We want to build a dexterous robot hand: a right hand with five fingers and a sense of touch, about human size, that bolts to a robot arm. The buyers are university groups and public research institutes. They buy by tender, so every figure here ends up in an acceptance test, and their own technicians must be able to reach the main electronics and replace worn gripping surfaces with hand tools. Plan on 100 a year. They want 21 joints, 16 of them driven independently, and at least 80 touch points on each fingertip.

It has to pick up soft things such as a 25 mm cherry tomato between thumb and finger. Each digit should press with 13 N at its pad, and each fingertip should carry 0.5 kg in any direction. Open hand to full fist in 4 seconds or less. The emergency stop cuts all power, and the hand must not drop what it holds. Thumbs get knocked against benches, and that mustn't wreck the drive. From the arm's face to the middle fingertip I can give you 300 mm, with the palm up to 110 mm wide without the thumb, the four fingers beside it up to 25 mm wide each, and 1.1 kg in all. No cables outside the hand. It works indoors in dry labs.

The arm has the ISO 9409-1-50-4-M6 face: four M6 on a 50 mm circle, a 31.5 mm pilot and a 6 mm dowel. Its cable ends in a female M8 four-pin A-coded plug with 24 V, 3 A at most (72 W), and CAN. We're a small robotics firm with milling, turning and an assembly bench. Around us are the usual suppliers: moulders, foundries, sheet metal and laser shops, printing bureaus, gear makers, heat treaters, platers, rubber and board houses.

## Design

**Sixteen drives and no forearm**

Twenty-one joints with 16 driven leaves five that follow. Four fingers with a sideways swing, a knuckle, a middle and an end joint make 16, and a thumb with five joints makes 21. If each end joint follows its middle joint, the count comes out right.

The first question is where the drives go. Tendons from a forearm would keep the fingers slim, but my hand, straight, takes 240 mm from wrist to middle fingertip, a quarter more than a man's 190, and the arm coupling another 28. Of the 300 mm, 32 are left, and a linear actuator strong enough for a knuckle is 54.5 mm long. So everything goes into palm and fingers.

The knuckle sees the worst load. With the middle finger straight, 13 N square to the pad acts 100 mm from the knuckle: 1.3 N m. A gear motor of 8 mm with a worm gives 1.15 N m at its peak on a wheel of 20 teeth. With 28 teeth it would reach 1.6, but that drive is 24 mm deep before any shell, and the finger is only about 21. A 10 mm lead-screw actuator in the palm gives 200 N, and on a crank of 8 mm that is 1.6 N m at mid-travel. It also runs at 18 mm/s unloaded, or 129°/s, so the knuckles close quickly. A ball eye at its tail and a rod end at the crank let the finger swing while it bends.

The finger swings on two 3 mm trunnions, one in the frame and one in a bridge on the palm side, so the pull rod passes between them. An 8 mm actuator behind the frame pushes a stud 6.2 mm off that axis.

The middle joint can't have the same actuator: the first segment is 40.5 mm between joints. A coreless gear motor, 8 by 26.5 mm, with its worm mesh 10 mm ahead of its face takes 36.5 mm and fits if slanted by 11°. The motor gives 1.4 mN m × 125 × 0.7 = 0.12 N m at its peak. Through a single-start worm on 20 teeth at an estimated 47 % that becomes 1.15 N m. The pad needs about 0.9 N m, including what the link to the tip takes. The little finger's middle segment is only 29 mm long, too short for another such drive, which confirms the coupled end joint. A 1.2 mm link of spring stainless crosses from the first segment to the tip and bends it along.

**Holding on without power**

Lead screws with a fine enough lead hold by themselves. A worm under 50 % efficiency should too, and the gearhead behind it takes another 12 N mm to turn back. I prefer this to brakes, for which these fingers have no room. The price is speed: 12,000 rpm / 125 / 20 gives 29°/s at the joint.

At the peak a tooth carries 1.15 N m / 6.07 mm = 190 N. The worm is case-hardened 16MnCr5. The wheel is aluminium bronze with a throat, for line contact, and comes finished from a gear maker. The worm runs in a bronze cage that slides into the motor's own bore, so one bore aligns both. Backlash of 0.06 mm at the teeth tolerates errors in the centres, but shows as at least 0.7 mm at the middle fingertip (0.06 / 6.07 × 74).

The joints only rock, under up to 200 N, which dents small ball bearings. I use plain bushes on hardened pins of 3 mm, and on 5 mm shafts at the thumb's root. At the knuckle two bushes, each 4 mm long, see 200 / (2 × 4 × 3) = 8 MPa.

**A thumb that gets knocked**

The thumb has four worm drives: opposition, side swing, base and middle joint. A self-holding worm can't yield, so a blow would land on one tooth. The three root wheels therefore sit on cones under disc springs. They slip at 1.6 N m for opposition and side swing, where the drive peaks at 1.15, and at 2.2 N m for the base, where 28 teeth give 1.6. A slip then puts about 260 N on a tooth. The angle sensors read the joints themselves, so a slip doesn't lose the zero.

**Pieces and how they are made**

At 100 hands a year, 15 different shell shapes, several with undercuts round slanted motors, don't justify moulds. They are powder-printed in PA12 and painted. The skeleton is milled: 7075 for the small cores, yokes and thumb parts, 6061 for the frame, a 4 mm plate with ribs, and for the bridge. Many inside corners have a 2.1 mm radius, so a 4 mm cutter makes them. Hinge pins, link pins and studs are 420 stainless, turned, hardened and ground. Cages and thrust bushes are turned phosphor bronze. Pads are NBR cut from sheet.

The palm overhangs the 50 mm bolt circle, so no key could reach M6 screws in a one-piece wrist. A separate coupling is bolted to the arm first. The hand, already plugged in, drops its 35 mm spigot into it and is held by four radial M3 screws. A side slot lets an angled M8 plug out.

**Leads that bend with the joints**

The controller board lies behind the frame, and a driver board for the eight gear motors lies under the palm. One 1.4 mm harness climbs each finger through a slit grommet in its yoke, in which it slides, to a small board on the first segment. Motor, sensor and touch films plug in there. Beyond it, the films' leads make a loose turn round each joint, like a clock spring. Two harnesses reach the thumb through a chamber in its bracket.

I build each finger complete on the bench with its yoke and knuckle actuator, lay it on the frame, and close the yokes in with the bridge. Boards and thumb follow. All harnesses are plugged in while the palm is open, then the palm shell is tipped in round the thumb. Swing actuators and back shell come last.

**What holds and what doesn't**

Three things are still to be worked out: a longer crank at the knuckles, a slipping cone for the thumb's middle joint and a sleeve at the thumb's base. The model that follows doesn't have them, and all three hold up its release.

- Joints: met, 21 with 16 driven.
- Touch points: met, 100 per fingertip for the 80 asked. No screw lies under a film.
- Size: met. 268 mm of 300 from the arm's face, palm 99 mm of 110, fingers 22.2 mm of 25 over the pin ends. At 240 mm the hand itself is longer than a man's: does the buyer still take that as about human size?
- Mass: I aimed at 800 g. The pieces with the coupling add up to about 915 g, under 1.1 kg; to be weighed.
- 13 N at the pad: missed slightly at one end. With the middle finger dead straight the crank's lever is 6.2 mm, so 200 N gives 12.4 N before friction. From about 4° of bend it reaches 13 N. The crank must grow to 9 mm: 12.4 × 9 / 8 = 14 N, for nearly all of the actuator's 11 mm stroke. Yoke, knuckle cover and bridge must stand 1 mm further out to clear it, and what friction leaves of the 14 N is to be measured. The thumb gives about 15.
- 0.5 kg per fingertip: met on paper at rated load. The screws and worms should also hold it without power, which is to be tested. In its bending direction the straight middle finger needs 4.9 N × 100 mm = 0.49 N m of the knuckle's rated 0.74. Sideways, the middle finger needs 4.9 N × 112 mm = 0.55 N m, and an estimated 0.03 for its own weight. The swing actuators are rated for 110 N, which gives 0.65 at the end of the swing; 90 N would give only 0.53. The thumb's opposition needs up to 0.62, and an estimated 0.05 for the thumb's weight. The 125:1 gearhead of the other motors would give it 0.56, so its motor has one of 175:1 in the same length, which gives 0.78. Its current is limited to 0.18 A, so that the peak stays at 1.15, and the joint turns at 21°/s.
- Full fist: not shown yet. The fingers' middle joints take 90° / 29°/s = 3.1 s. The thumb's opposition is the slowest, with 76° / 20.6°/s = 3.7 s for its whole range. Of the 4 s that leaves 0.3 for starting, for the controller's slowing and for the thumb to let the fingers pass, so the order of closing must be tried and timed.
- Tomato: to be tested. In that hold I estimate the pads 60° from parallel, which needs friction of tan 30° = 0.58. That leaves dry rubber little reserve; if the tomato slips, I must find a pose with the pads nearer to parallel.
- Hold at emergency stop: to be tested. The actuators' maker must confirm that their screws lock, and a worm that creeps needs a smaller lead angle.
- Knocked thumb: missed at its middle joint, and to be tested at its root. The thumb's middle joint and the fingers have no slipping clutch, so a hard blow there goes into the worms or the lead screws. The thumb's middle wheel needs a slipping cone like the three at the root; fitting it round a 3 mm pin has to be worked out and may widen the thumb.
- Supply: met by control. All drives at rated load take 3.4 A at 12 V, about 41 W. All starting together want 5.6 A, or 67 W, which leaves too little of the 72 W for the converters' losses, so the controller slows them.
- Arm face and plug: met, with four 6.6 mm holes on the 50 mm circle, a 31.5 mm pilot, a 6 mm dowel hole and a male M8 four-pin A-coded socket.
- Hidden cables: missed at the thumb's base, where its harnesses cross a short open gap and can be seen. A soft rubber sleeve must close the gap; its folds have to be tried over the thumb's full travel.
- Service: met for the electronics. Four screws free the back shell over the controller, and three more free the palm shell over the driver board. That shell slides out past the wrist, so the hand must first come off the arm. Pads peel off by hand, but whether the touch film under them survives is to be tested; if not, they need a weaker adhesive. The hinge pins are pressed, so a worn joint goes back to a bench.

A few more limits stay open. The palm's edge stops the knuckles at 72°: is that still a full fist to the buyer? A straight finger swung alone towards a straight neighbour touches it at an estimated 2 to 3°, so the controller keeps them apart, which the buyer has yet to agree to. With the little finger swung fully towards the ring finger's side, its knuckle pull of 200 N passes 3.3 mm off the swing axis: 0.66 N m of the 0.70 for which that actuator is rated there, which leaves little for a side load. If the buyer wants both at once, that actuator must be stronger. The gaps are unsealed, which suits a dry lab and nothing wetter.

design.py (build123d, millimetres) builds the pieces and their assembly, and ends with product, the parts list, where each made piece names the folder of its shop programs. Its other words: bodies: what moves as one, the first standing still; joins: how the copies of a body hold; joints: a tree, each at 0 in the pose drawn; loops: pins that close a linkage; couples: gears, screws, belts and cables; cables: drawn only; order: each copy with the way it comes from, and how far; show: about six seconds of the product at work; stands: false if it is held, hung or bolted down; mounted: what a wall, door or bench holds; part_of: the larger machine; yearly: how many are made in a year; spec: the ratings, loads, sizes and flows of such a product; drives: what moves each axis; tools: tool points with their payload. Part 1 of 4:

FILE: design.py
"""Five-finger tactile right hand: 21 joints, 16 drives.

Hand: z from the wrist face to the fingertips, +x out of the palm, +y to the thumb's side.
Each segment: origin on its hinge, z along it, +x to its gripping side, y along the hinge.
"""
import functools
from math import acos, asin, atan2, copysign, cos, degrees, hypot, pi, radians, sin, sqrt, tan
from types import SimpleNamespace as Set

from build123d import *


# ---------------------------------------------------------------- axes and pose
FIRST = 40.5  # knuckle to middle joint
MIDDLE = {"Short": 29, "Medium": 39, "Long": 43}  # middle joint to end joint
TIP = 31  # end joint to fingertip
KNUCKLE_RANGE, MIDDLE_RANGE = 72, 90
# y, z: the knuckle; bends: knuckle, middle and end joint as posed; side: of the swing crank; tail: x and y of the actuator's tail
FINGERS = {
    "little": Set(y=-37, z=106, size="Short", bends=(45.5, 82, 63), swing=12.5, side=1, tail=(1.5, -35.5)),
    "ring": Set(y=-13, z=119, size="Medium", bends=(46, 83, 50), swing=8, side=-1, tail=(1.5, -15.5)),
    "middle": Set(y=12, z=125.5, size="Long", bends=(57.5, 24, 27), swing=8, side=1, tail=(1.5, 17)),
    "index": Set(y=37, z=113, size="Medium", bends=(41, 6, None), swing=8, side=-1, tail=(0, 37)),  # its actuator lies lower, under the thumb
}
THUMB_ROOT = (17, 22, 28.5)  # where the opposition axis meets the side swing axis
THUMB_SLANT = 34  # of the opposition axis, in the palm's plane
THUMB_OFFSET = 15  # opposition axis to base joint
THUMB_BASE, THUMB_MIDDLE = 52, 39
OPPOSITION, OPPOSITION_RANGE = 53, (5, 81)  # from lying flat beside the palm
SIDE_SWING = 30  # each way
THUMB_BENDS = (-69, 29, -3)  # base (from the opposition axis), middle and end joint as posed
THUMB_BASE_RANGE, THUMB_MIDDLE_RANGE = (-103, -53), (-2, 68)
TOMATO_SKIN = [(0, -14), (7, -11.9), (11.8, -5.5), (13.2, 1.5), (11.6, 8), (8, 11.2), (4.5, 11.7), (1.2, 10.6)]  # radius, height
TOMATO = Set(at=(97.1, 18.7, 127.6), lean=(13, 55), away=(0, -0.8, -0.6))
TIP_LOAD, TIP_FORCE = 0.5, 13  # kg that each fingertip carries, and N with which it presses at the drives' peak

# ---------------------------------------------------------------- fits
PRESS = 0.02  # on a shaft that is pressed in
SNUG = 0.006  # on a dowel, and on a shaft in its hub: m6
JOURNAL, BUSH_PLAY = 0.01, 0.02  # off a shaft that runs in a bronze bush; how far that bush's bore lies over its size, reamed again once it is pressed in
FLOAT, HUB_FLOAT = 0.08, 0.05  # end play at each flange, and at each end of a wheel's bush
SLIDE = 0.02  # round a piece that is pushed into its seat by hand
RUN = 0.04  # off a shaft that runs
ROOM = 0.2  # between a core and its printed shell
GAP = 0.4  # between printed pieces that move
SEAM = 0.1  # between two halves of a shell
LEAD = 0.3  # lead-in chamfers
CORNER = 2.1  # inside corners of milled pieces
FAR = 300  # reach of a cut that goes right through

# ---------------------------------------------------------------- bought parts
PIN, DOWEL, DRIVE_PIN = 3, 2, 1.5
BUSH = (3, 4.5, 4)  # of the end joints: wrapped composite bushes, ISO 3547: bore, outside, length
LEAD_GROMMET, YOKE_GROMMET, BRACKET_GROMMET, GROMMET_LIP = (2, 3, 4), (1.7, 2.4, 8), (3.2, 4, 1.5), 0.3  # bore, hole, wall
MOTOR_D, MOTOR_L, MOTOR_SHAFT, MOTOR_FLAT, MOTOR_SHAFT_L = 8, 26.5, 2, 0.8, 3  # a motor 16 long and three planetary stages; flat: from the axis
MOTOR = Set(rated=0.68, peak=1.4, rpm=12000, ratio=125, efficiency=0.7, drag=12)  # mN m at 0.125 A and at the bridge's limit of 0.255 A; at its rated torque, and the most that its gear is given; N mm that turn it backwards
OPPOSITION_GEAR, OPPOSITION_LIMIT = 175, 0.18  # the thumb's opposition has this gearhead, in the same length; A, so that its peak torque stays that of the others
PUSHER = Set(d=10, start=4.5, end=59, rod=4, rod_l=16.5, stroke=11, span=84, rated=120, peak=200, speed=18)  # knuckle actuator; span: knuckle to tail
SWINGER = Set(d=8, start=4, end=47, rod=2.5, neck=3.4, stroke=4, span=56, eye=5.4, wide=2, rated=110, peak=120, speed=2.2)  # swing actuator: motor 16, gear 10, thrust bearing 3, nut 8, driver and sensor 6
ROD_BALL, TAIL_BALL = Set(d=4.6, bore=DOWEL, eye=6.4), Set(d=5.6, bore=PIN, eye=7.6)
BALL_W, EYE_W, ROD_END_L, ROD_END_D = 3.5, 1.8, 11, 3.2
LOCK_NUT = (4, 1.6)  # ISO 4032 M2: across flats, height
MAGNET, ROOT_MAGNET = (4.5, 7.5, 1.2), (4.5, 10, 1)  # bore, outside, thickness; all lie on aluminium, bronze or austenitic steel, and give their sensors over 20 mT
SENSOR_D, SENSOR_T, SENSOR_AT = 5, 1.4, 5.2  # at: from the joint's axis
FILM, PAD, PAD_PROUD = 0.3, 1.5, 0.7  # the rubber stands so far out of its shell that a grip bears on it
PAD_RECESS = FILM + PAD - PAD_PROUD
FILM_TAIL = (1.6, 1.3, 4.7)  # the notch in a film's edge where its lead goes down: depth, and its two sides from the middle
HEADS = {1.6: (3, 1.6), 2: (3.8, 2), 2.5: (4.5, 2.5), 3: (5.5, 3)}  # ISO 4762
PITCHES = {1.6: 0.35, 2: 0.4, 2.5: 0.45, 3: 0.5}
CLEARANCES = {1.6: 1.8, 2: 2.4, 2.5: 2.9, 3: 3.4}
PAN_HEADS = {1.6: (3.2, 1.3), 2: (4, 1.6), 2.2: (4.2, 1.8)}  # ISO 7045, and screws for plastics
E_CLIP = (2.3, 6, 0.6)  # DIN 6799: groove, outside, thickness
SOCKET = Set(thread=10, flat=4.4, neck=5, mate=8, core=5.55, deep=7, face=12, tail=7, cup=3, flange=(13, 2), nut=(12, 2.5))  # M8 male, A-coded, IEC 61076-2-104, rear mount; flat: from the axis
SOCKET_PINS, SOCKET_PIN = [(x, side * y) for x, y in ((-0.5, 1.7), (1.45, 1.075)) for side in (-1, 1)], (1, 6)  # the standard's four pins; their diameter and length
ROOT_SPRING, BASE_SPRING = Set(d=8, bore=4.2, thick=0.4, free=0.2, cone=0.08), Set(d=12.5, bore=6.2, thick=0.7, free=0.3, cone=0.13)  # disc springs DIN 2093 A: the cone's height, free and as fitted
THIN_NUT = Set(d=6, pitch=0.5, across=8, high=2)

# ---------------------------------------------------------------- turned bronze bushes
FLANGE_ROOM = 0.4  # round a bush's flange, which locates nothing
FLANGED, THUMB_BUSH = Set(d=3, outside=4, length=4, flange=5.6, thick=0.75), Set(d=5, outside=6, length=4, flange=7.5, thick=0.75)
BUSH_END, BUSH_NOSE = 1.45, 3.9  # a wheel's bush stands so far out of its hub on each side, and bears on the cheeks; its thin end

# ---------------------------------------------------------------- worm drives
# A case-hardened, polished worm runs on a throated wheel of aluminium bronze, in EP grease. At the rated torque a tooth carries 92 N with 620 MPa on its line of contact, and in the thumb's opposition 129 N with 730 MPa;
# at the peak it carries 190 N, and its root 190 MPa.
MODULE, PRESSURE_ANGLE, BACKLASH, GROOVE_ROOT = 0.6, 20, 0.06, 0.42  # the module is the normal one; the backlash bears 0.08 of error in the centres
WORM_PITCH_D = 4
WORM_HELIX = degrees(asin(MODULE / WORM_PITCH_D))
AXIAL_MODULE = MODULE / cos(radians(WORM_HELIX))
WORM_LEAD = pi * AXIAL_MODULE
WORM_EFFICIENCY = 0.47  # friction of 0.08 in the mesh and 0.07 at the collar and the journals: under a half, so the worm locks itself
WORM_NOSE, WORM_SEAT, MOTOR_FACE, MOUTH = 3.8, 5.3, 10, 6.9  # from the mesh to the worm's nose; back to its bush, to the motor and to the floor under the wheel
WORM = Set(nose=2.4, thread=(-2.9, 2.6), collar=(-4.5, 4.8), socket=3.2, pilot=4.1)  # collar: its face and diameter; socket, pilot: depths for the motor's shaft
CAGE = Set(d=6.6, bore=5.5, seat=5.7, foot=4.6, floor=2.8, pad=3.85, end=4.6, flat=1.7, open=6, step=(1, 2))  # foot, open: back from the mesh to its thick end and to the end of its flat; pad: where the nose bears; flat: from the axis
CAGE_PIN = (MOTOR_D / 2, -8.4)  # lies half in the cage's foot and half in the housing: it takes the worm's thrust both ways, clocks the cage, and wedges it into its saddle
DRIFT = Set(d=2, short=4.2)  # where the cage pin's hole is long, it is wider until so far from the motor's axis
MOTOR_BACK, LEAD_WINDOW = MOTOR_FACE + MOTOR_L, (1.2, 2.3)  # the window for a motor's lead and plug: before its back, radius
TEETH, BASE_TEETH, WHEEL_W, WHEEL_RIM = 20, 28, 4, 0.68  # rim: over the pitch circle
CENTRES = (TEETH * AXIAL_MODULE + WORM_PITCH_D) / 2
BASE_CENTRES = (BASE_TEETH * AXIAL_MODULE + WORM_PITCH_D) / 2
DRIVE_PIN_AT = 3.8
# The thumb's three root wheels sit on cones under disc springs, and slip when the thumb is knocked: with a friction of 0.1, at 1.6 N m (330 N) and at 2.2 N m (500 N), or 260 N on a tooth.
ROOT_CLUTCH, BASE_CLUTCH = Set(d=4.98, taper=1 / 10, length=3, spring=ROOT_SPRING), Set(d=9, taper=1 / 5, length=2.3, spring=BASE_SPRING)  # the cone in the wheel
CONE_GRIP, CONE_SHORT = 0.01, 0.1  # by how much the springs draw a cone into its wheel, and how far it ends short of them
BARREL_R, MOTOR_SLANT, WORM_ROOM = 4.7, 11, 6.8

# ---------------------------------------------------------------- finger cores
SLOT = WHEEL_W / 2 + 0.05  # half widths: the wheel's slot,
CORE, TONGUE = 4, BARREL_R  # the middle and tip cores, the first core's tongue,
LINK_Y, CHEEK = (4.1, 5.3), (5.5, 7.7)  # and the layers of link and cheeks
HUB_R, BAR, BLADE_L = 4.3, 3.5, 9
CRANK, CRANK_ANGLE, CRANK_R, CRANK_SLOT, PUSH_OUT = 8, 36, 2.7, 1.8, (4.4, 7.4, 1.5)  # the hole through which the motor is pushed out: its ends and its floor
LINK_ARM, LINK_ANGLE = 4, -58  # the link's pivot on the first core
TIP_HOLES = ((5.6, 215), (4.4, 183))  # the link's pivots on the tip core, for fingers and thumb: radius, angle
THUMB_LINK_ANGLE = -45
LINK_EYE, LINK_BOW, LINK_HOLLOW = 1.9, (2.2, 4.2, 1.4), (-1.3, 3.85, -2.1)
SMALL_PINS = {"Link pin": (3.2, 1.2), "Crank pin": (9, 6.3)}  # length, and how much of it is a running fit
TIP_TONGUE_R, TIP_SLOT, TANG, TANG_L = 7.4, (-4, 5), (-3.6, 2), 19
TIP_SCREW, TIP_SCREW_SEAT, SLEEVE_SCREW, SLEEVE_SCREW_SEAT = (-0.8, 15), 6, 9.8, 6.9  # both lie clear of the films
SPINE, CLAMP_Z = 2.8, 27  # the first core's gripping side, and the motor's set screw in it
SENSOR_GROOVE = (1.5, 0.8, 24)  # for the sensor's lead, in the cheek: width, depth, lower end
PIN_PROUD, PIN_DOME = 1.1, 0.7

# ---------------------------------------------------------------- knuckles
SWING_Z = -12.5
YOKE = Set(x=(-3.7, 12), half=8.6, z=(-16, -8), ear=3.4, foot=(2.4, 4), window=(2.2, 9.2, 5.7), screw=(6.7, -6))  # foot: width and height of the chamfers that clear the palm shell; screw: of the cover, in the ear away from the crank
YOKE_RELIEF = 0.8  # on the crank's side the window is so much wider, and the chamfer so much narrower: the actuator's rod leans there when the finger is spread
SWING_CRANK, CRANK_BOSS = (6.2, -11), (2.4, 0.6)  # the boss that carries the crank's stud out to the actuator's eye: radius, and how much longer it is each way
SWINGER_X = -9.4
YOKE_CABLE, YOKE_SLIT = (-1.3, -3.3), (2, 4.6)  # slit: width and reach
PULL_ROD = Set(d=3, flats=2.5, length=7, body=4, thread=4, relief=1.2, spanner=2.5)  # length: from the actuator's rod to the rod end; thread: how far it goes into each
PULL_ROD_ENDS = (PULL_ROD.length + PULL_ROD.thread - PULL_ROD.body / 2, PULL_ROD.thread + PULL_ROD.body / 2)  # below and above the middle of its body
# studs for the actuators' eyes: the length that is pressed in, the collar's, and the journal's up to its clip
STUDS = {"Crank stud": Set(sunk=5, collar=0.3, journal=2.3), "Eye stud": Set(sunk=4, collar=0.35, journal=2.1), "Tail stud": Set(sunk=5, collar=0.8, journal=3.6)}
STUD_COLLAR, STUD_PRESS, STUD_END, CLIP_GROOVE = 3.8, 0.016, 0.9, 0.65

# ---------------------------------------------------------------- thumb cores
BASE_MOTOR_Y, BASE_MOTOR_SLANT, BASE_MOTOR_BACK = -5.3, 20, 0.8
MIDDLE_MOTOR_Y, MIDDLE_MOTOR_SLANT = 3.5, 17
THUMB_CHEEK, THUMB_FORK, THUMB_FORK_L = (8.7, 10.3), 7.2, 10
GUARD_R, GUARD_ENDS, GUARD_Y, GUARD_ROOM = 15.3, (64, 124, 218), -0.3, (11, 15)  # ends: angles
GUARD_HOLE, STOP_SCREW = (12.2, 112), (12.4, 83)  # radius, angle; the screw's bright head stops the base segment just beyond its range
HEAD_R, HEAD_HALF, STEM = 7, 8.4, 12
BASE_HUB = Set(shank=6, press=0.03, gap=0.15, relief=(5.3, 1), end=3.15)  # gap: from the swing frame to the wheel; relief: its diameter and width; end: from the wheel's middle
BASE_FACE, BASE_WHEEL_ROOM = 6.3, ((5.3, 7.6), (6.4, 8.6))  # the base core's gripping side; the steps under its wheel: from the motor's axis, and back from the mesh
SHAFT = Set(d=5, sunk=7, cross=3.5, gap=0.3, wheel=5.2, thread=(11.4, 12.2), flange=13.5, end=15.9)  # along it, from the face of the hub that it drives; thread: its relief
CLUTCH_NUT = Set(pilot=4, start=8.35, thread=11.9, head=7, flats=6, play=0.18)  # play: under its head, which stands where the slipping torque puts it
HOUSING, MOUNT_HALF, MOUNT_BARREL, WHEEL_ROOM, CLAMP_AT, ROOT_SENSOR = 7.5, 9, 24, 6.9, 12.5, 6.4
ROOT_SLOT_END, ROOT_SLOT_FLOOR, ROOT_SLOT_R = 7.2, 5.9, 1.6
ARM_TOP, ARM_HALF, ARM_FOOT, ARM_BARREL = 38, 6.5, 17.5, 33
ARM_OUTLINE = [(-25.3, ARM_FOOT, 2), (-25.3, 25, 12), (-21, 34.5, 10), (-13, ARM_TOP, 10)]
LID_SCREWS, LID_T, LID_EDGE = ((-16, 20.2), (-13.4, 30.2), (-22, 25.5)), 1, -4
CHAMBER, CHAMBER_HOLE = [(-5.6, 15), (-5.6, 34, 2.1), (-10.6, 34, 2.1), (-10.6, 27.3, 2), (-19.5, 27.3, 2.1), (-19.5, 22.7, 2.1), (-10.6, 22.7, 2), (-10.6, 15)], (-8.1, 31)
LEAD_SLIT = 2  # leads are laid into their holes through slits, with their plugs on
MOUNT_SCREWS, MOUNT_DOWEL = ((-6.6, 40.7), (6.6, 40.7)), (5.6, 49.2)
BASE_SCREWS, MIDDLE_SCREWS = {1: (-5, 24.4), -1: (-6.8, 31.5)}, {1: (0.7, 23), -1: (8.6, 21)}  # by side
BASE_SCREW_SEAT, MIDDLE_SCREW_SEAT, THUMB_TAPPING_SEAT = 10, 7.2, 3.5

# ---------------------------------------------------------------- frame and wrist
PLATE = (-8, -4)
BRIDGE = (12.3, 15.5)
RIB_TOP, BOARD_TOP, TAIL_BOSS_R, RIB_RELIEF = 9.5, 11.2, 2.8, (28.5, 34.5, 7.5)
LUG_R, FRAME_LUG_R, LUG_FOOT, LUG_SPAN = 4.3, 3.6, -21.5, 12
FRAME_SIDES = [(-41.3, 24, 8), (-33, 11, 3), (30, 11, 3), (40, 24, 6), (40, 32.6, 1), (34, 32.6, 2.5), (34, 48, 2.5), (41.3, 48, 1)]  # notched for the index finger's actuator
WINDOW = (-8, 11, 24, 54, 2.5)
LEAD_HOLE = (-36, 29)  # under the little finger's knuckle actuator
RIB_Y, POST_Y, POST_R = -25, 24.5, 3.1  # each midway between two swing actuators, so that a key reaches the palm's screws
PALM_SCREWS = ((RIB_Y, 73.5), (POST_Y, 88.3), (RIB_Y, 15.5))  # through the frame's posts into the palm shell
POST_DOWELS = ((RIB_Y, 79.5), (POST_Y, 82.3))
BRIDGE_SCREWS = ((-0.5, 86), (-0.5, 93))
BACK_SCREWS = ((-32.3, 17.5), (31.3, 17.5), (-8.5, 90), (8, 96))
WRIST = Set(x=8.5, d=42, h=11, recess=18, web=2, socket=10.2, flat=4.5, screws=13.5, spigot=35, reach=7, dowel=4.4)  # reach: of its spigot into the arm coupling; dowel: depth of its hole
WRIST_POCKET = (5.5, 19)  # lightens the adapter before the frame's foot: its edge and its radius
WRIST_SCREWS, WRIST_SCREW_SEAT = (60, 120, 240, 300), 19.4  # four radial M3: their angles, and the radius of their flats
COUPLING = Set(d=39.5, face=-28, thick=5, bore=26, slot=13.5, floor=-25.5)  # slot, floor: the way out for an angled M8 plug
FLANGE = Set(d=63, circle=50, hole=6.6, pilot=(31.5, 2.5), dowel=6)  # ISO 9409-1-50-4-M6
FOOT_H, FOOT_Y = 7, 17
FOOT_SCREWS = [(WRIST.x, WRIST.screws), (WRIST.x, -WRIST.screws), (WRIST.x - WRIST.screws, 0)]
FOOT_DOWELS = ((1.5, 11), (1.5, -11))
DOWEL_SLOT, DOWEL_DEPTH = Set(wide=PIN + RUN, travel=0.3), 5  # of two dowels the first stands in a slot that points at the second; travel: each way; depth: in the wrist adapter
CONTROLLER = Set(x=-9.5, half=27.5, z=(12.5, 46), notch=(22.5, 18.5), screws=((-24.5, 38), (24.5, 43), (-17, 15.5), (24.5, 15.5)))
DRIVER = Set(outline=((-41.5, 20.6), (-9.5, 20.6), (-9.5, 49), (-15, 58), (-15, 68.5), (-41.5, 68.5)), screws=((RIB_Y, 65), (RIB_Y, 24), (-12.8, 24)))
# sockets on the boards: y, z and the way from which the plug comes, in degrees from +y towards +z (None: square to the board)
CONTROLLER_PORTS = {
    "supply": (1.5, 29.5, None), "link": (1.5, 38, None),
    "little knuckle": (-24.3, 22.8, 180), "little swing": (-24.3, 31, 180), "ring swing": (-15, 42.8, 90), "ring knuckle": (-6.5, 42.8, 90),
    "middle knuckle": (8.5, 42.8, 90), "middle swing": (17, 42.8, 90), "index swing": (24.3, 35.5, 0), "index knuckle": (24.3, 27, 0),
}
DRIVER_PORTS = {  # all clear of the thumb mount and its motor, so that the plugs can be pulled
    "link": (-20, 31, None), "little": (-35.5, 65, None), "ring": (-35.5, 58.5, None), "middle": (-35.5, 38, None), "index": (-35.5, 31.5, None),
    "thumb opposition": (-25.5, 38, None), "thumb swing": (-35.5, 25, None), "thumb base": (-15.2, 37.3, None), "thumb middle": (-15.2, 43, None),
}
BOARD_T, BOSS_R = 1.2, 2.4
DIGIT = Set(half=(3.6, 7.5), thick=0.6, plug=1.4, room=2.9)  # the board at which a digit's leads meet: how high its plugs stand on it, and the room for all under the shell
DIGIT_PORTS = [(-1.8, -5), (1.8, -5), (-1.8, 0), (-1.8, 5), (1.8, 5)]
FIRST_BOARD, THUMB_BOARDS = (-1, 15.9), (4.1, 27.1)  # x and z on a first core's left side; y each way and z on the thumb base core's gripping side
LEAD_PADS = {"Lead pad": (-7.5, 6), "Thumb lead pad": (-4.9, 6.1)}  # foam that holds the plugs in and grips their leads: its ends along the board
HEAT_PAD = (-10.5, 17.5, 14, 24)  # takes the converters' heat to the frame: y and z
PALM_SCREW_SEATS, MOUNT_SCREW_SEAT, FOOT_SCREW_SEAT, SWINGER_BED = (-1, -1, -4.2), -6.5, 6, -5.1

# ---------------------------------------------------------------- skin: rows of z, back, gripping side, half width, fullness of the back and of the gripping side
HALF = 10
EAR_Y = CHEEK[0]
FIRST_ROWS = [(0, -9.7, 11, HALF, 2.5, 4), (14, -9.7, 11.5, HALF, 2.4, 4), (26, -9.7, 11.5, HALF, 2.4, 4), (FIRST, -9.8, 10.4, HALF, 2.4, 3)]
FIRST_EAR, FIRST_SCREW, FIRST_SCREW_SEAT = 10.2, (7, 24.7), 4
FIRST_NOTCH = [(3.8, -5), (3.8, 17.5, 4), (10, 21, 4), (16, 21.5), (16, -5)]
NOTCH_RIM = 8  # where the bevel round the notch begins, across the finger
HUMP = [(5.5, 0), (5.5, 3.3), (4.7, 4.3), (-1.5, 4.6), (-4.2, 5.7), (-19, 5.7), (-25, 4.9), (-25, 0)]  # along the motor's axis, radius
EAR_STEP = [(-20, -4.8), (-7.1, -4.8, 0.8), (-7.1, 5, 6), (-1, 9.5), (-20, 9.5)]  # in the back of a sleeve's ears: x, and z from the end joint
SLEEVE_STEP, SLEEVE_EAR, SLEEVE_FACE, TIP_SCOOP = 10.6, 8.8, 10, 9.1
TIP_ROWS = [(-3.5, -9.2, 9.4, 9.7, 2.5, 4), (2, -9.7, 9.6, 9.8, 2.5, 4), (5, -9.8, 9.5, 9.8, 2.6, 4.2), (7, -9, 9.4, 9.8, 2.4, 4.5), (14, -8.3, 7.7, 9.6, 2.3, 5), (21, -7, 5.8, 9.2, 2.3, 5), (26, -5.7, 4.4, 8.6, 2.4, 5), (29, -4.7, 3.4, 7.1, 2.6, 4), (30.5, -4, 2.5, 5, 2.6, 3), (TIP, -3, 1.3, 2.8, 2.4, 2.4)]
TIP_CREASE = 2  # the row at which the knuckle's hood ends in a crease
TIP_NAIL = [(-7.2, 21), (-2.9, 32), (-12, 32), (-12, 21)]  # the flat of the nail, in x and z
TIP_NICK = Set(at=(-6.5, 4.5), turn=22, start=2.55, shape=[(4.4, 2), (1.2, -1.5), (-0.8, -1.5), (-2.8, 2)])  # beside the pad's front corners
TIP_PAD = Set(x=5.5, z=18.2, slant=15, length=18, wide=14)
THUMB_TIP_SHIFT = 2.6  # the thumb's tip leans this far to its gripping side
MIDDLE_PAD_W, MIDDLE_PAD_FROM, MIDDLE_PAD_SHORT = 14, 12.5, 10.5
COVER = Set(x=(-10.6, 17.6), wall=1.2, ear=4.6, corners=(4, 8.5), rim=0.7)
COVER_FOOT, COVER_SCREW_SEAT = [(-12, -16.5), (-6, -18.8, 2), (7.5, -14), (19, -9.5)], -8
BASE_ROWS = [(-7, -14, 14, 11.4, 3.3, 3), (3, -15, 15, 12.1, 3.3, 2.8), (14, -15.3, 15.5, 12.8, 3.3, 2.6), (30, -15.3, 16.2, 12.8, 3.1, 2.7), (42, -15.2, 17, 12.8, 3.1, 3), (52, -14.4, 17.6, 12.7, 2.9, 3), (58, -13.4, 17.6, 12.2, 2.7, 3), (64, -12.5, 17.6, 10.6, 2.7, 3)]
BASE_NOTCH, BASE_NOTCH_RIM = [(8.5, 6.5), (3.9, 11.5, 2), (3.9, 16, 2), (13.5, 24), (20, 24), (20, 6.5)], 11.1  # where the bevel round it begins, across the thumb
BASE_OUTLINE = [(-18, 17), (-11, 6.5), (-4, -6.5, 5), (6.5, -4, 5), (*BASE_NOTCH[0], 1.5), *BASE_NOTCH[1:3], (*BASE_NOTCH[3], 1), (14.3, 27.5), (20, 27.5), (20, 42), (16.3, 43), (15.6, 54.5, 8), (6, 63.5, 10), (-7, 60.5, 9), (-12.4, 51, 6), (-12.2, 45.5), (-18, 45.5)]
BASE_PANEL, PANEL_STEP, PANEL_RAMP = [(-8.6, 0.5, 7), (6, 0.5, 3.5), (6, 32, 20), (9, 64, 3.5), (-5, 64, 3.5), (-5, 50, 10), (-8.6, 44, 12)], 0.4, 76  # ramp: of the blend round it, in degrees
THUMB_MIDDLE_ROWS = [(-3, -11.2, 20.2, 10.5, 3, 2.6), (5, -11.6, 19.1, 11, 3, 2.6), (13, -11.4, 17.6, 11.3, 3, 2.8), (20, -10.5, 15.8, 11.2, 2.9, 2.9), (24, -9.7, 13.5, 11.1, 2.7, 3), (30, -9, 11.8, 11, 2.6, 3), (THUMB_MIDDLE, -8.6, 11.4, 10.8, 2.6, 3)]
BASE_HALF, THUMB_HALF, THUMB_EAR, THUMB_TONGUE = 12.3, 10.8, 8.6, 7.7
THUMB_FLAT, SCOOP_RIM = [(18.5, -2), (14.6, 24), (25, 24), (25, -2)], 9.8  # the flat on the knuckle guard, in x and z; where the bevel round the scoop begins
THUMB_SCOOP = [(-14, -8), (-14, 6), (-6.5, 11.5, 12), (2, 16, 14), (13, 14.3, 10), (24, 8), (24, -8)]
# hinge pins: half their length without the heads that stand proud, where their press fit begins, and their fit below that
PINS = {"Knuckle pin": (HALF, TONGUE + ROOM, -JOURNAL), "Middle pin": (HALF, CHEEK[0] - LEAD, -RUN), "End pin": (HALF, SLOT, -RUN),
        "Thumb base pin": (BASE_HALF - PIN_DOME, THUMB_CHEEK[0], -JOURNAL), "Thumb middle pin": (BASE_HALF, THUMB_CHEEK[0] - LEAD, -RUN), "Thumb end pin": (THUMB_HALF, SLOT, -RUN)}
# the palm: z, its two sides, its back, its widest line, and its face over the fingers and the webs between them
PALM_STATIONS = (-37, -25, -13, -0.5, 12, 24.5, 37)
PALM_ROWS = [
    (0.5, -37.5, 37, -14, 9, (29, 30.5, 32.5, 34, 34, 33, 29.5)),
    (12, -42.5, 41, -17, 8, (33.5, 35.5, 37.5, 39, 39.5, 39, 35.5)),
    (25, -46, 44.5, -18.5, 7, (35, 37.5, 39.5, 41, 41, 41, 38.5)),
    (41, -47.5, 47, -19, 6, (34, 37, 39, 40, 40, 40, 39)),
    (56, -47.5, 49, -18.5, 4, (32, 35, 36.5, 37.5, 37.5, 37.5, 37)),
    (72, -47.5, 50, -18, 2, (29.5, 32, 32.5, 33.5, 34, 34.5, 35)),
    (85, -47.5, 50.5, -17.5, 1, (26, 28.5, 27.5, 30, 29.5, 31.5, 33)),
    (97, -47.5, 51, -17, 0, (21.5, 24.5, 22.5, 27, 25, 28.5, 31)),
    (107, -47, 51.5, -16.5, 0, (15, 19.5, 19.5, 23.5, 22, 25, 28.5)),
    (114, -46, 51.5, -16, 0, (10, 13.5, 17, 19.5, 20.5, 21.5, 24.5)),
    (123, -44, 50.5, -15.5, 0, (7, 9, 11, 13.5, 16, 15, 16)),
]
PALM_FULL = (3.5, 4.8, 3.6)  # of the face's little-finger and thumb sides, and of the back
PALM_WALL = 2
PALM_SEAM = [(11, -5), (10.7, 24.5), (7.5, 24.5), (5.2, 41.3), (8.8, 41.3), (4.5, 65), (0, 88), (0, 140)]  # x, z; the step is the palm shell's tab
CUT_OUT = [(70, 13), (22.6, 13, 3), (-0.3, 39.7, 60), (-6.6, 52, 12), (7, 78.5, 22), (24, 85, 22), (46, 79.5), (70, 79.5)]  # y, z
CUT_OUT_SIDE = [(-6, 63), (5.5, 63), (15, 72.5), (19, 78), (26, 80.5), (-6, 80.5)]  # x, z: what stays of the side wall under the index finger
CUT_OUT_FLOOR = 5.5
HEEL_FACET = [(32.4, -1), (40.3, 10), (45, 10), (45, -1)]  # x, z: the half-round flat at the wrist's rim
PALM_EDGE = [(-60, -5), (60, -5), (60, 113.5), (44, 113.5), (43.5, 110.5), (30.5, 110.5), (29, 120, 2), (20, 122.5, 2), (18, 119, 1), (6, 119, 1), (4, 122.5, 2), (-5, 121, 2), (-7, 110.5, 1), (-18, 110, 1), (-20.5, 114.5, 2), (-28, 112, 2), (-30, 99, 1), (-60, 97)]  # scallops, in y and z
BACK_EDGE = [(-60, -5), (60, -5), (60, 92), (45.5, 92), (38, 110, 10), (12, 122.5, 30), (-13, 116, 30), (-37, 103, 10), (-44.5, 85), (-60, 85)]
PALM_ANGLES = [-165, -150, -135, -120, -105, -90, -78, -67, -57, -49, -42, -35, -28, -21, -14, -7, 0, 7, 14, 21, 28, 35, 42, 49, 57, 67, 78, 90, 105, 120, 135, 150, 165, 180]  # round each section
PALM_BOSS_FEET, INSERT, BACK_SCREW_SEAT = (BRIDGE[1], BRIDGE[1], BRIDGE[0]), (3.5, 4), -10


# ================================================================ sketches and features
def polar(r, angle, u=0.0, v=0.0):
    return u + r * cos(radians(angle)), v + r * sin(radians(angle))


def turned(p, angle):
    return polar(hypot(*p), degrees(atan2(p[1], p[0])) + angle)


def outline(corners):
    """A face through corners (u, v), or (u, v, radius) where they are rounded."""
    spots, ends = [Vector(*c[:2]) for c in corners], []
    for k, (c, p) in enumerate(zip(corners, spots)):
        a, b = (spots[k - 1] - p).normalized(), (spots[(k + 1) % len(spots)] - p).normalized()
        half, r = acos(max(-1, min(1, a.dot(b)))) / 2, c[2] if len(c) > 2 else 0
        ends.append((p + a * (r / tan(half)), p + (a + b).normalized() * (r / sin(half) - r), p + b * (r / tan(half))) if r else (p, p, p))
    return joined(ends)


def belt(wheels, grow=0.0):
    """The face inside a belt that runs anticlockwise round wheels (u, v, radius); a negative radius is a hollow."""
    wheels, normals, ends = [(Vector(u, v), r + grow) for u, v, r in wheels], [], []
    for (p, r), (q, s) in zip(wheels, wheels[1:] + wheels[:1]):
        normals.append(degrees(atan2((q - p).Y, (q - p).X) - acos((r - s) / (q - p).length)))
    for k, (p, r) in enumerate(wheels):
        sweep = (normals[k] - normals[k - 1]) % 360 - 360 * (r < 0)
        ends.append([p + Vector(*polar(r, normals[k - 1] + sweep * t)) for t in (0, 0.5, 1)])
    return joined(ends)


def joined(arcs):
    edges = []
    for (a, mid, b), (following, _, _) in zip(arcs, arcs[1:] + arcs[:1]):
        if (a - b).length > 1e-6:
            edges.append(Edge.make_three_point_arc(a, mid, b))
        if (following - b).length > 1e-6:
            edges.append(Edge.make_line(b, following))
    return Face(Wire(edges))


def webbed(faces, r):
    """The faces as one, with their inside corners rounded."""
    return Face(faces[0].fuse(*faces[1:]).clean().face().outer_wire().offset_2d(r).offset_2d(-r))


def oblong(u0, u1, v0, v1, r=0.0):
    return outline([(u0, v0, r), (u1, v0, r), (u1, v1, r), (u0, v1, r)])


def disc(u, v, r):
    return Face(Wire.make_circle(r, Plane((u, v, 0))))


def sketch_plane(axis, level):
    """Sketches across X are drawn in y and z, across Y in x and z, across Z in x and y."""
    return {"X": Plane.YZ.offset(level), "Y": Plane.XZ.offset(-level), "Z": Plane.XY.offset(level)}[axis]


def pad(sketch, axis, start, end, at=Location(), mode=Mode.ADD):
    way = Plane(at).from_local_coords(getattr(Axis, axis).direction) - at.position
    return extrude(at * sketch_plane(axis, min(start, end)).location * sketch, abs(end - start), dir=way, mode=mode, clean=False)


def pocket(sketch, axis, start, end, at=Location()):
    return pad(sketch, axis, start, end, at, Mode.SUBTRACT)


def tapered(sketch, axis, start, end, taper, mode=Mode.ADD):
    """The sketch lies at start; its walls lean in by that angle."""
    return extrude(sketch_plane(axis, start).location * sketch, abs(end - start), dir=getattr(Axis, axis).direction * copysign(1, end - start), taper=taper, mode=mode, clean=False)


def trim(sketch, axis, at=Location()):
    return pad(sketch, axis, -FAR, FAR, at, Mode.INTERSECT)


def spin(profile, axis="Z", centre=(0, 0), at=Location(), mode=Mode.ADD, arc=360):
    """Revolves corners (along the axis, radius) about the line through centre."""
    place = at * sketch_plane(axis, 0).location * Pos(*centre) * Rot(180 * (axis == "Y"), 0, 0) * Rot(0, 0, 37 if arc == 360 else -arc / 2)
    half = place * Plane.XZ.location * outline([(c[1], c[0], *c[2:]) for c in profile])
    return revolve(half, Axis(place), arc, mode=mode, clean=False)


def bore(d, axis, centre, mouth, end, lead=0.0, at=Location(), tip=False):
    """A hole from its mouth to its end, with a lead-in chamfer; tip: it ends in a drill's point."""
    way = copysign(1, end - mouth)
    rim = [(mouth, d / 2 + lead), (mouth + way * lead, d / 2)] if lead else [(mouth, d / 2)]
    return spin([(mouth, 0), *rim, (end, d / 2), (end + way * 0.18 * d * tip, 0)], axis, centre, at, Mode.SUBTRACT)


def tapped(d, axis, centre, mouth, end, blind=False):
    """A thread at its major diameter; a blind one is drilled three pitches deeper."""
    bore(d, axis, centre, mouth, end)
    if blind:
        bore(d - PITCHES[d], axis, centre, mouth, end + copysign(3 * PITCHES[d], end - mouth), tip=True)


def spot(place, *p):
    return [round(v, 4) for v in (place * Pos(*p)).position]


def way(place, *p):
    return [round(v, 6) for v in (place * Pos(*p)).position - place.position]


def along(place, axis, centre, level, sign=1):
    """Where a round part lies: its origin at that level, its z along the axis."""
    return place * sketch_plane(axis, level).location * Pos(*centre) * Rot(180 * ((axis == "Y") == (sign > 0)), 0, 0)


def eased(rows, count):
    """Rows at even steps along the skin, on curves that pass through the given ones without overshooting."""
    steps = [hypot(b[0] - a[0], max(abs(v - u) for u, v in zip(a[1:4], b[1:4]))) for a, b in zip(rows, rows[1:])]
    return [blend(rows, steps, i * sum(steps) / (count - 1)) for i in range(count)]


def blend(rows, steps, s):
    rates = [[(v - u) / h for u, v in zip(a, b)] for a, b, h in zip(rows, rows[1:], steps)]
    slopes = [rates[0], *([2 * p * q / (p + q) if p * q > 0 else 0 for p, q in zip(a, b)] for a, b in zip(rates, rates[1:])), rates[-1]]
    k = 0
    while k < len(steps) - 1 and s > steps[k]:
        s, k = s - steps[k], k + 1
    t, h = s / steps[k], steps[k]
    return [(1 + 2 * t) * (1 - t) ** 2 * a + t * (1 - t) ** 2 * h * p + t * t * (3 - 2 * t) * b + t * t * (t - 1) * h * q for a, b, p, q in zip(rows[k], rows[k + 1], slopes[k], slopes[k + 1])]


def rounded(angle, n):
    """The point of a unit superellipse of fullness n in that direction."""
    u, v = polar(1, angle)
    r = (abs(u) ** n + abs(v) ** n) ** (-1 / n)
    return r * u, r * v


def ring_of(points):
    return Wire([Edge.make_spline([Vector(*p) for p in points], periodic=True, parameters=list(range(len(points) + 1)))])


def limb(rows, count=14):
    """A smooth segment through its rows."""
    rings = []
    for z, back, front, half, n_back, n_front in eased(rows, count):
        units = [rounded(a, n_front if cos(radians(a)) > 0 else n_back) for a in range(27, 387, 18)]
        rings.append(ring_of([(u * (front if u > 0 else -back), v * half, z) for u, v in units]))
    return Solid.make_loft(rings)


def domed(rows, r):
    """The rows, closed over the last one's hinge by a dome: the ears of a fork are cut from it."""
    z, back, front, half, n_back, n_front = rows[-1]
    return rows + [(z + r * sin(t), back * cos(t), front * cos(t), half * (1 - sin(t) ** 2.8) ** (1 / 2.8), n_back, n_front) for t in map(radians, (20, 38, 54, 68, 79))]


# ================================================================ where the links stand
HAND = Pos(0, 0, FLANGE.pilot[1] - COUPLING.face)  # it stands on its arm coupling
MOUNT = Pos(*THUMB_ROOT) * Rot(THUMB_SLANT, 0, 0)  # in the hand
CRANK_PIN = polar(CRANK, CRANK_ANGLE)
FIRST_MOTOR = Pos(0, 0, FIRST) * Rot(0, -MOTOR_SLANT, 0) * Pos(-CENTRES, 0, 0)  # origin at the mesh, z to the worm's nose, x to the wheel
BASE_MOTOR = Pos(0, BASE_MOTOR_Y, 0) * Rot(0, BASE_MOTOR_SLANT, 0) * Pos(-BASE_CENTRES, 0, BASE_MOTOR_BACK) * Rot(180, 0, 0)
THUMB_MOTOR = Pos(0, MIDDLE_MOTOR_Y, THUMB_BASE) * Rot(0, -MIDDLE_MOTOR_SLANT, 0) * Pos(-CENTRES, 0, 0)
WHEEL_AT = SHAFT.wheel + WHEEL_W / 2
HOUSING_END = SHAFT.flange - CLUTCH_NUT.play + FLOAT - SHAFT.gap
ROOT_FLOOR, BASE_FLOOR = SHAFT.wheel + ROOT_CLUTCH.length, BASE_CLUTCH.length - WHEEL_W / 2  # where the disc springs stand: along a thumb shaft, and from the base wheel's middle
SPRING_TOP = ROOT_FLOOR + 2 * ROOT_SPRING.thick + ROOT_SPRING.cone  # two lie one in the other
FRAME_FACE, MAGNET_FLOOR = BASE_MOTOR_Y + WHEEL_W / 2 + BASE_HUB.gap, HEAD_HALF - MAGNET[2]  # across the swing frame
WHEEL_BUSHES = {"Wheel bush": 2 * CHEEK[0], "Thumb wheel bush": THUMB_CHEEK[0] + EAR_Y, "Base bush": 2 * THUMB_CHEEK[0]}  # the forks in which they run
SWING_SHAFT = Pos(STEM - THUMB_OFFSET, 0, 0) * Rot(0, 90, 0)  # in the bracket: origin on the hub's face, z along the shaft
SWING_MOTOR = Pos(STEM - THUMB_OFFSET + WHEEL_AT, CENTRES, 0) * Rot(180, 0, 90)
MOUNT_SHAFT = Pos(0, 0, ARM_TOP)  # in the mount
MOUNT_MOTOR = Pos(CENTRES, 0, ARM_TOP + WHEEL_AT) * Rot(-90, 0, 180)
FIRST_BOARD_PLACE = Plane((FIRST_BOARD[0], -TONGUE, FIRST_BOARD[1]), x_dir=(1, 0, 0), z_dir=(0, -1, 0)).location
THUMB_BOARD_PLACES = [Plane((BASE_FACE, side * THUMB_BOARDS[0], THUMB_BOARDS[1]), x_dir=(0, 1, 0), z_dir=(1, 0, 0)).location for side in (-1, 1)]


def link_ends(length, pivot, hole, bend, end_bend):
    """The link's two pivots, seen from the middle segment."""
    u, v = turned(polar(*hole), -end_bend)
    return turned(pivot, bend), (u, length + v)


def link_span(*pose):
    (a, b), (c, d) = link_ends(*pose)
    return hypot(c - a, d - b)


def end_bend(length, pivot, hole, span, bend):
    """How far the link bends the end joint when the middle joint is bent so far."""
    u, v = turned(pivot, bend)
    reach = hypot(u, v - length)
    angle = degrees(atan2(v - length, u) - acos((reach ** 2 + hole[0] ** 2 - span ** 2) / (2 * reach * hole[0])))
    return (hole[1] - angle + 180) % 360 - 180


def aimed(start, end, across=(0, 1, 0)):
    """A place at start whose z points at end."""
    z = (Vector(*end) - Vector(*start)).normalized()
    return Plane(origin=start, x_dir=Vector(*across).cross(z), z_dir=z).location


def meshed(motor, wheel, teeth):
    """The worm's place, turned so that its thread lies between the wheel's teeth, and its turns to one of the wheel."""
    mesh = motor.position - wheel.position
    nose, axis = Vector(way(motor, 0, 0, 1)), Vector(way(wheel, 0, 0, 1))
    back = mesh.dot(nose)
    mesh -= nose * back
    sense = copysign(1, axis.cross(mesh).dot(nose))
    facing = degrees(atan2(mesh.dot(Vector(way(wheel, 0, 1, 0))), mesh.dot(Vector(way(wheel, 1, 0, 0)))))
    tooth = -back - sense * radians(facing) * teeth * AXIAL_MODULE / 2
    towards = degrees(atan2(-mesh.dot(Vector(way(motor, 0, 1, 0))), -mesh.dot(Vector(way(motor, 1, 0, 0)))))
    return motor * Rot(0, 0, towards - 360 * tooth / WORM_LEAD), -sense * teeth


LINK_PIVOT, THUMB_LINK_PIVOT = polar(LINK_ARM, LINK_ANGLE), polar(LINK_ARM, THUMB_LINK_ANGLE)
LINKS = {f.size: (MIDDLE[f.size], LINK_PIVOT, TIP_HOLES[0], round(link_span(MIDDLE[f.size], LINK_PIVOT, TIP_HOLES[0], *f.bends[1:]), 1)) for f in FINGERS.values() if f.bends[2]}
LINKS["Thumb"] = (THUMB_MIDDLE, THUMB_LINK_PIVOT, TIP_HOLES[1], round(link_span(THUMB_MIDDLE, THUMB_LINK_PIVOT, TIP_HOLES[1], *THUMB_BENDS[1:]), 1))


def outer_segments(digit, parent, size, bend):
    """Places the middle segment, the tip and their link beyond the middle joint."""
    length, pivot, hole, span = LINKS[size]
    digit.bend, digit.end_bend = bend, end_bend(*LINKS[size], bend)
    digit.middle = parent * Rot(0, bend, 0)
    digit.tip = digit.middle * Pos(0, 0, length) * Rot(0, digit.end_bend, 0)
    (a, b), (c, d) = link_ends(length, pivot, hole, bend, digit.end_bend)
    digit.link = digit.middle * Pos(a, 0, b) * Rot(0, degrees(atan2(c - a, d - b)), 0)
    digit.pivot, digit.tip_hole = pivot, polar(*hole)


for f in FINGERS.values():
    f.knuckle, f.tail_hole, f.eye_hole = Pos(0, f.y, f.z), (f.tail[1], f.z - PUSHER.span), (f.y + f.side * SWING_CRANK[0], f.z + SWING_CRANK[1] - SWINGER.span)  # in the hand
    f.yoke = HAND * f.knuckle
    f.first = f.yoke * Rot(0, f.bends[0], 0)
    f.joint = f.first * Pos(0, 0, FIRST)
    outer_segments(f, f.joint, f.size, f.bends[1])
    f.motor = f.first * FIRST_MOTOR
    f.wheel = along(f.middle, "Y", (0, 0), 0, -1)
    f.worm, f.ratio = meshed(f.motor, f.wheel, TEETH)
    f.crank, f.tail_at = spot(f.first, CRANK_PIN[0], 0, CRANK_PIN[1]), spot(HAND, f.tail[0], *f.tail_hole)
    f.tail_boss = f.tail[0] - STUDS["Tail stud"].journal / 2 - STUDS["Tail stud"].collar
    f.pusher = aimed(f.tail_at, f.crank)
    f.rod_end = f.pusher * Pos(0, 0, (Vector(*f.crank) - Vector(*f.tail_at)).length)
    f.swinger = HAND * Pos(SWINGER_X, *f.eye_hole)
    f.swing_eye = f.swinger * Pos(0, 0, SWINGER.span)

thumb = Set(mount=HAND * MOUNT)
thumb.bracket = thumb.mount * Rot(0, 0, -90 - OPPOSITION)
thumb.swing = thumb.bracket * Pos(-THUMB_OFFSET, 0, 0)
thumb.base = thumb.swing * Rot(0, THUMB_BENDS[0], 0)
thumb.joint = thumb.base * Pos(0, 0, THUMB_BASE)
outer_segments(thumb, thumb.joint, "Thumb", THUMB_BENDS[1])
thumb.shafts = [thumb.bracket * MOUNT_SHAFT * Rot(0, 0, 90), thumb.bracket * SWING_SHAFT * Rot(0, 0, 90)]
thumb.motors = [thumb.mount * MOUNT_MOTOR, thumb.bracket * SWING_MOTOR, thumb.base * BASE_MOTOR, thumb.base * THUMB_MOTOR]
thumb.wheels = [*(s * Pos(0, 0, WHEEL_AT) for s in thumb.shafts), along(thumb.swing, "Y", (0, 0), BASE_MOTOR_Y, -1), along(thumb.middle, "Y", (0, 0), MIDDLE_MOTOR_Y, -1)]
thumb.worms, thumb.ratios = zip(*map(meshed, thumb.motors, thumb.wheels, (TEETH, TEETH, BASE_TEETH, TEETH)))


def tip_pad_place(shift=0.0):
    """The floor of a tip's pad recess: z out of it, x along the finger."""
    return Pos(TIP_PAD.x + shift, 0, TIP_PAD.z) * Rot(0, 90 - TIP_PAD.slant, 0) * Pos(0, 0, -PAD_RECESS)


def middle_pad_length(size):
    return MIDDLE[size] - MIDDLE_PAD_FROM - MIDDLE_PAD_SHORT


def middle_pad_place(size):
    return Pos(SLEEVE_FACE - PAD_RECESS, 0, MIDDLE_PAD_FROM + middle_pad_length(size) / 2) * Rot(0, 90, 0)


TOMATO_PLACE = HAND * Pos(*TOMATO.at) * Rot(TOMATO.lean[0], 0, 0) * Rot(0, TOMATO.lean[1], 0)

# ================================================================ skin of the fingers
def half_of(whole, side):
    with BuildPart() as half:
        add(whole)
        pocket(oblong(-FAR, FAR, -FAR, FAR), "Y", side * SEAM / 2, -side * FAR)
    return half.part


def on_motor(motor, u, back):
    """x and z of the point that lies u beside a motor's axis, so far back from the mesh."""
    return tuple(spot(motor, u, 0, -back)[::2])


def first_cheek(grow=0.0):
    return belt([(0, FIRST, HUB_R), (-2.3, 26, 2), (SPINE - 2, 26, 2), (LINK_PIVOT[0], FIRST + LINK_PIVOT[1], 2.3)], grow)


def barrel_section(r, reach):
    return outline([(-r, -r, r), (reach, -r), (reach, r), (-r, r, r)])


@functools.cache
def first_shells():
    with BuildPart() as shell:
        add(limb(domed(FIRST_ROWS, FIRST_EAR), 18))
        # fork for the middle segment, with the notch that lets it fold to a right angle, and the hump over the worm
        pocket(outline([(-20, FIRST - 4.2), (SPINE + ROOM, FIRST - 4.2), (SPINE + ROOM, FIRST - 11.6), (20, FIRST - 11.6), (20, FAR), (-20, FAR)]), "Y", -EAR_Y, EAR_Y)
        pocket(oblong(FIRST_EAR, 20, FIRST - 12, FAR), "Y", -FAR, FAR)
        spin(HUMP, at=FIRST_MOTOR)
        pocket(outline([(-6, FIRST - 7.5), (4, FIRST - 7.5), (4, FIRST + 9), (-8.8, FIRST + 9)]), "Y", -EAR_Y - 0.05, EAR_Y + 0.05)
        # notch that clears the palm, and tongue between the knuckle cover's ears
        pocket(outline(FIRST_NOTCH), "Y", -FAR, FAR)
        for side in (-1, 1):
            tapered(outline(FIRST_NOTCH), "Y", side * NOTCH_RIM, side * (HALF + 1), -35, Mode.SUBTRACT)
            pocket(outline([(-20, -1), (20, -1), (20, 9.5), (5, 7.4), (0, 5.3, 3), (-20, 6)]), "Y", side * (TONGUE + 0.1), side * FAR)
        # room for the core, the worm and the harness
        pocket(outline([(-6.7, -1), (20, -1), (20, 15), (SPINE + ROOM, 16.5), (SPINE + ROOM, FIRST - 7), on_motor(FIRST_MOTOR, 0, 7), on_motor(FIRST_MOTOR, 0, 24), (-6.7, 13)]), "Y", -TONGUE - 0.25, TONGUE + 0.25)
        pocket(barrel_section(BARREL_R + ROOM, 3), "Z", ROOM - CAGE.foot, -MOTOR_BACK, FIRST_MOTOR)
        pocket(first_cheek(ROOM), "Y", -CHEEK[1] - ROOM, CHEEK[1] + ROOM)
        pocket(belt([(0, 0, CAGE.d / 2 + ROOM), (6, 0, CAGE.d / 2 + ROOM)]), "Z", -MOUTH, CAGE.end + ROOM, FIRST_MOTOR)
        # room for the digit board, and ways for the leads to it
        pocket(outline([(-5.7, 6.5), (0, 6.5), (SPINE, 7.8), (SPINE, 26), (-5.7, 26)]), "Y", -TONGUE - DIGIT.room, -3)
        pocket(oblong(-5.9, -1.5, 4, 9), "Y", -6.7, -3)
        pocket(oblong(-6.1, -3.5, 20, FIRST - 3), "Y", -6.3, -3)
        bore(PIN + 0.3, "Y", (0, FIRST), -FAR, FAR)
    return shell.part


def make_first_shell_left():
    with BuildPart() as shell:
        add(half_of(first_shells(), -1))
        bore(1.7, "Y", FIRST_SCREW, 0, -6.5)  # pilot for a thread-forming screw
    return shell.part


def make_first_shell_right():
    with BuildPart() as shell:
        add(half_of(first_shells(), 1))
        bore(2.5, "Y", FIRST_SCREW, -1, FAR)  # screw and its recess
        bore(4.6, "Y", FIRST_SCREW, FIRST_SCREW_SEAT, FAR)
    return shell.part


def middle_pad(size, grow=0.0):
    half = middle_pad_length(size) / 2 + grow
    return oblong(-half, half, -MIDDLE_PAD_W / 2 - grow, MIDDLE_PAD_W / 2 + grow, 2 + grow)


def tip_pad(grow=0.0):
    return oblong(-TIP_PAD.length / 2 - grow, TIP_PAD.length / 2 + grow, -TIP_PAD.wide / 2 - grow, TIP_PAD.wide / 2 + grow, 2.5 + grow)

def film_tail(size, side):
    """Where a film's lead and its plug go down, at the pad's near edge."""
    edge, (deep, near, far) = (TIP_PAD.length if size == "Tip" else middle_pad_length(size)) / 2, FILM_TAIL
    return oblong(edge - deep, edge + ROOM, *sorted((side * near, side * far)))


def make_sleeve(size):
    length = MIDDLE[size]
    rows = [(4, -10, 10.8, HALF, 2.4, 4), (SLEEVE_STEP + 1, -10, 10.8, HALF, 2.4, 4.5), (length - 9, -9.6, 10.8, HALF, 2.5, 4.5), (length, -9.1, 9.6, HALF, 2.5, 3.2)]
    with BuildPart() as sleeve:
        add(limb(domed(rows, SLEEVE_EAR), 16))
        pocket(oblong(SLEEVE_FACE, 20, 0, FAR), "Y", -FAR, FAR)
        pocket(middle_pad(size, ROOM), "Z", 0, 5, middle_pad_place(size))
        # tongue between the first segment's ears
        for side in (-1, 1):
            pocket(oblong(-20, 20, -1, SLEEVE_STEP), "Y", side * (EAR_Y - 0.3), side * FAR)
        pocket(oblong(-7.6, 20, -1, 7.2), "Y", -FAR, FAR)
        # fork for the tip
        pocket(outline([(-20, length - 4.8), (-7, length - 4.8), (-4, length - 9.5), (7.5, length - 9.5), (7.5, length - 8.5), (20, length - 8.5), (20, FAR), (-20, FAR)]), "Y", -EAR_Y, EAR_Y)
        pocket(outline([(8.4, length - 8), (20, length - 8), (20, FAR), (3, FAR), (3, length + 8.5), (8.4, length + 3, 6)]), "Y", -FAR, FAR)
        pocket(Pos(0, length) * outline(EAR_STEP), "Y", -FAR, FAR)
        # ways for the core, the link and the films' leads, and the screw behind the pad
        pocket(outline([(-BAR - ROOM, -CORE - 1.6), (0, -CORE - 1.6), (0, -CORE - ROOM), (BAR, -CORE - ROOM), (BAR, CORE - ROOM), (6.4, CORE - ROOM), (6.4, EAR_Y + 0.1), (-7.6, EAR_Y + 0.1, 1), (-7.6, CORE - ROOM), (-BAR - ROOM, CORE - ROOM)]), "Z", -1, length - 4)
        bore(CLEARANCES[1.6], "X", (0, SLEEVE_SCREW), 0, 20)
        bore(3.5, "X", (0, SLEEVE_SCREW), SLEEVE_SCREW_SEAT, 20)
        pocket(film_tail(size, -1), "Z", 1, -SLEEVE_FACE, middle_pad_place(size))
        bore(PIN + 0.3, "Y", (0, length), -FAR, FAR)
    return sleeve.part


def make_tip_shell(shift=0.0):
    rows = [(z, back + shift * min(max(z - 3, 0) / 22, 1), front + shift, *rest) for z, back, front, *rest in TIP_ROWS]
    floor, harness = tip_pad_place(shift), 1 if shift else -1
    with BuildPart() as shell:
        add([limb(rows[:TIP_CREASE + 1], 5), limb(rows[TIP_CREASE:], 20)])
        pocket(outline([(x + shift * min((z - 3) / 22, 1), z) for x, z in TIP_NAIL]), "Y", -FAR, FAR)
        pocket(oblong(-20, 20, -20, 20), "Z", PAD_RECESS, 10, floor)
        pocket(tip_pad(ROOM), "Z", 0, 5, floor)
        for side in (-1, 1):
            pocket(outline(TIP_NICK.shape), "Y", side * TIP_NICK.start, side * HALF, floor * Pos(TIP_NICK.at[0], side * TIP_NICK.at[1]) * Rot(0, 0, side * TIP_NICK.turn))
            pocket(belt([(shift / 2, 0, TIP_SCOOP + shift / 2), (-16, -12 + 4 * shift, 1), (-16, -20, 1), (20, -20, 1), (20, 2 - shift, 1)]), "Y", side * (EAR_Y - 0.3), side * FAR)  # scoops for the ears
        pocket(belt([(0, 0, TIP_TONGUE_R + GAP), (0, -20, TIP_TONGUE_R + GAP), (20, -20, 1), (20, 2.5, 0.5), (8.2, 4.5, -1)]), "Y", -FAR, FAR)
        # socket for the core's tang, the way for the film's lead, and the screw in the other side
        pocket(oblong(TANG[0] - ROOM, TANG[1], -CORE - ROOM / 2, CORE + ROOM / 2), "Z", 0, TANG_L + ROOM)
        pocket(oblong(1, 4, *sorted(harness * y for y in FILM_TAIL[1:])), "Z", 0, 10)
        pocket(film_tail("Tip", harness), "Z", 1, -4 - shift, floor)
        bore(CLEARANCES[1.6], "Y", TIP_SCREW, 0, -harness * FAR)
        bore(3.5, "Y", TIP_SCREW, -harness * TIP_SCREW_SEAT, -harness * FAR)
    return shell.part


def cover_plan(grow=0.0, sway=0.0):
    (x0, x1), (r0, r1), half = COVER.x, COVER.corners, HALF + sway
    return belt([(x0 + r0, r0 - half, r0), (x1 - r1, r1 - half, r1), (x1 - r1, half - r1, r1), (x0 + r0, half - r0, r0)], grow)


def make_knuckle_cover(side):
    """side: where the swing crank comes out of its back."""
    inner, screw = HALF - COVER.wall, (-side * YOKE.screw[0], YOKE.screw[1])
    with BuildPart() as cover:
        pad(cover_plan(), "Z", -20, 6)
        trim(outline([*COVER_FOOT, (19, 0.4), (14, 0.4), (7, -3, 2.5), (1, 7.2, COVER.ear), (-7.5, -0.4), (-12, -0.4)]), "Y")
        fillet([e for e in cover.edges() if e.bounding_box().max.Z < YOKE.z[1] and e.length < 1.5 * HALF], COVER.rim)  # round its foot
        spin([(-8.5, 15), (1, 10.8), (1, 20), (-8.5, 20)], "Z", (3, 0), mode=Mode.SUBTRACT, arc=140)  # the lip leans in
        pocket(oblong(-8.4, 11.6, -TONGUE - GAP, TONGUE + GAP), "Z", -30, 10)
        # room for the yoke and the two lugs, and the boss for its screw
        pocket(belt([(-5.6, 2.8 - inner, 2.8), (8.8, 3.6 - inner, 3.6), (8.8, inner - 3.6, 3.6), (-5.6, inner - 2.8, 2.8)]), "Z", -30, YOKE.z[1] + ROOM)
        pocket(belt([(0, 0, YOKE.ear + ROOM), (0, -20, YOKE.ear + ROOM + 0.5)]), "Y", -inner, inner)
        pocket(belt([(0, SWING_Z, LUG_R + GAP), (0, -19, 10.5)]), "X", 10, BRIDGE[1] + GAP)
        pocket(disc(0, SWING_Z, LUG_R + ROOM), "X", 10, FAR)  # the bridge's lug goes in through the lip
        pocket(oblong(*sorted((-side * 4.8, side * 12)), -30, -7.4), "X", -20, SWINGER_X + SWINGER.d / 2 + ROOM)
        pad(disc(*screw, 2.5), "X", -8.5, YOKE.x[0] - ROOM)
        pad(disc(*screw, 1.55), "X", -8.5, -YOKE.ear)
        bore(2.2, "X", screw, -20, 0)
        pocket(belt([(*screw, 2.1), (0, screw[1], 2.1)]), "X", -20, COVER_SCREW_SEAT)
        bore(PIN + 0.3, "Y", (0, 0), -FAR, FAR)
    return cover.part


# ================================================================ skin of the thumb
def base_body(grow=0.0):
    """Side outline of the thumb's base core, round its two crossed motors."""
    low, high, face = BARREL_R - 1, CAGE.foot + 1, BASE_FACE - 1
    return belt([(*on_motor(BASE_MOTOR, -low, high), 1), (*on_motor(BASE_MOTOR, low, high), 1), (face, 18, 1), (face, 36.5, 1), (2.4, 47, 1), (*on_motor(THUMB_MOTOR, -low, high), 1), (-14.5, 27, -5)], grow)


def base_cheeks(grow=0.0):
    """Each with its side: ears at the base joint and at the middle joint, which a strip over the base motor joins on the left."""
    ears = [belt([(0, 0, HUB_R), (0.5, 16, 3.2), (-4.2, 16, 3.2)], grow), belt([(0, THUMB_BASE, HUB_R), (*on_motor(THUMB_MOTOR, 0, 14), 2.4), (1.5, 37.5, 2), (THUMB_LINK_PIVOT[0], THUMB_BASE + THUMB_LINK_PIVOT[1], 2.2)], grow)]
    strip = belt([(*on_motor(BASE_MOTOR, 0, WORM_SEAT + 1), 2.9), (*on_motor(BASE_MOTOR, 0, MOTOR_BACK - 1), 2.9)], grow)
    return [(ears[0], 1), (ears[1], 1), (webbed([strip, *ears], CORNER - grow), -1)]
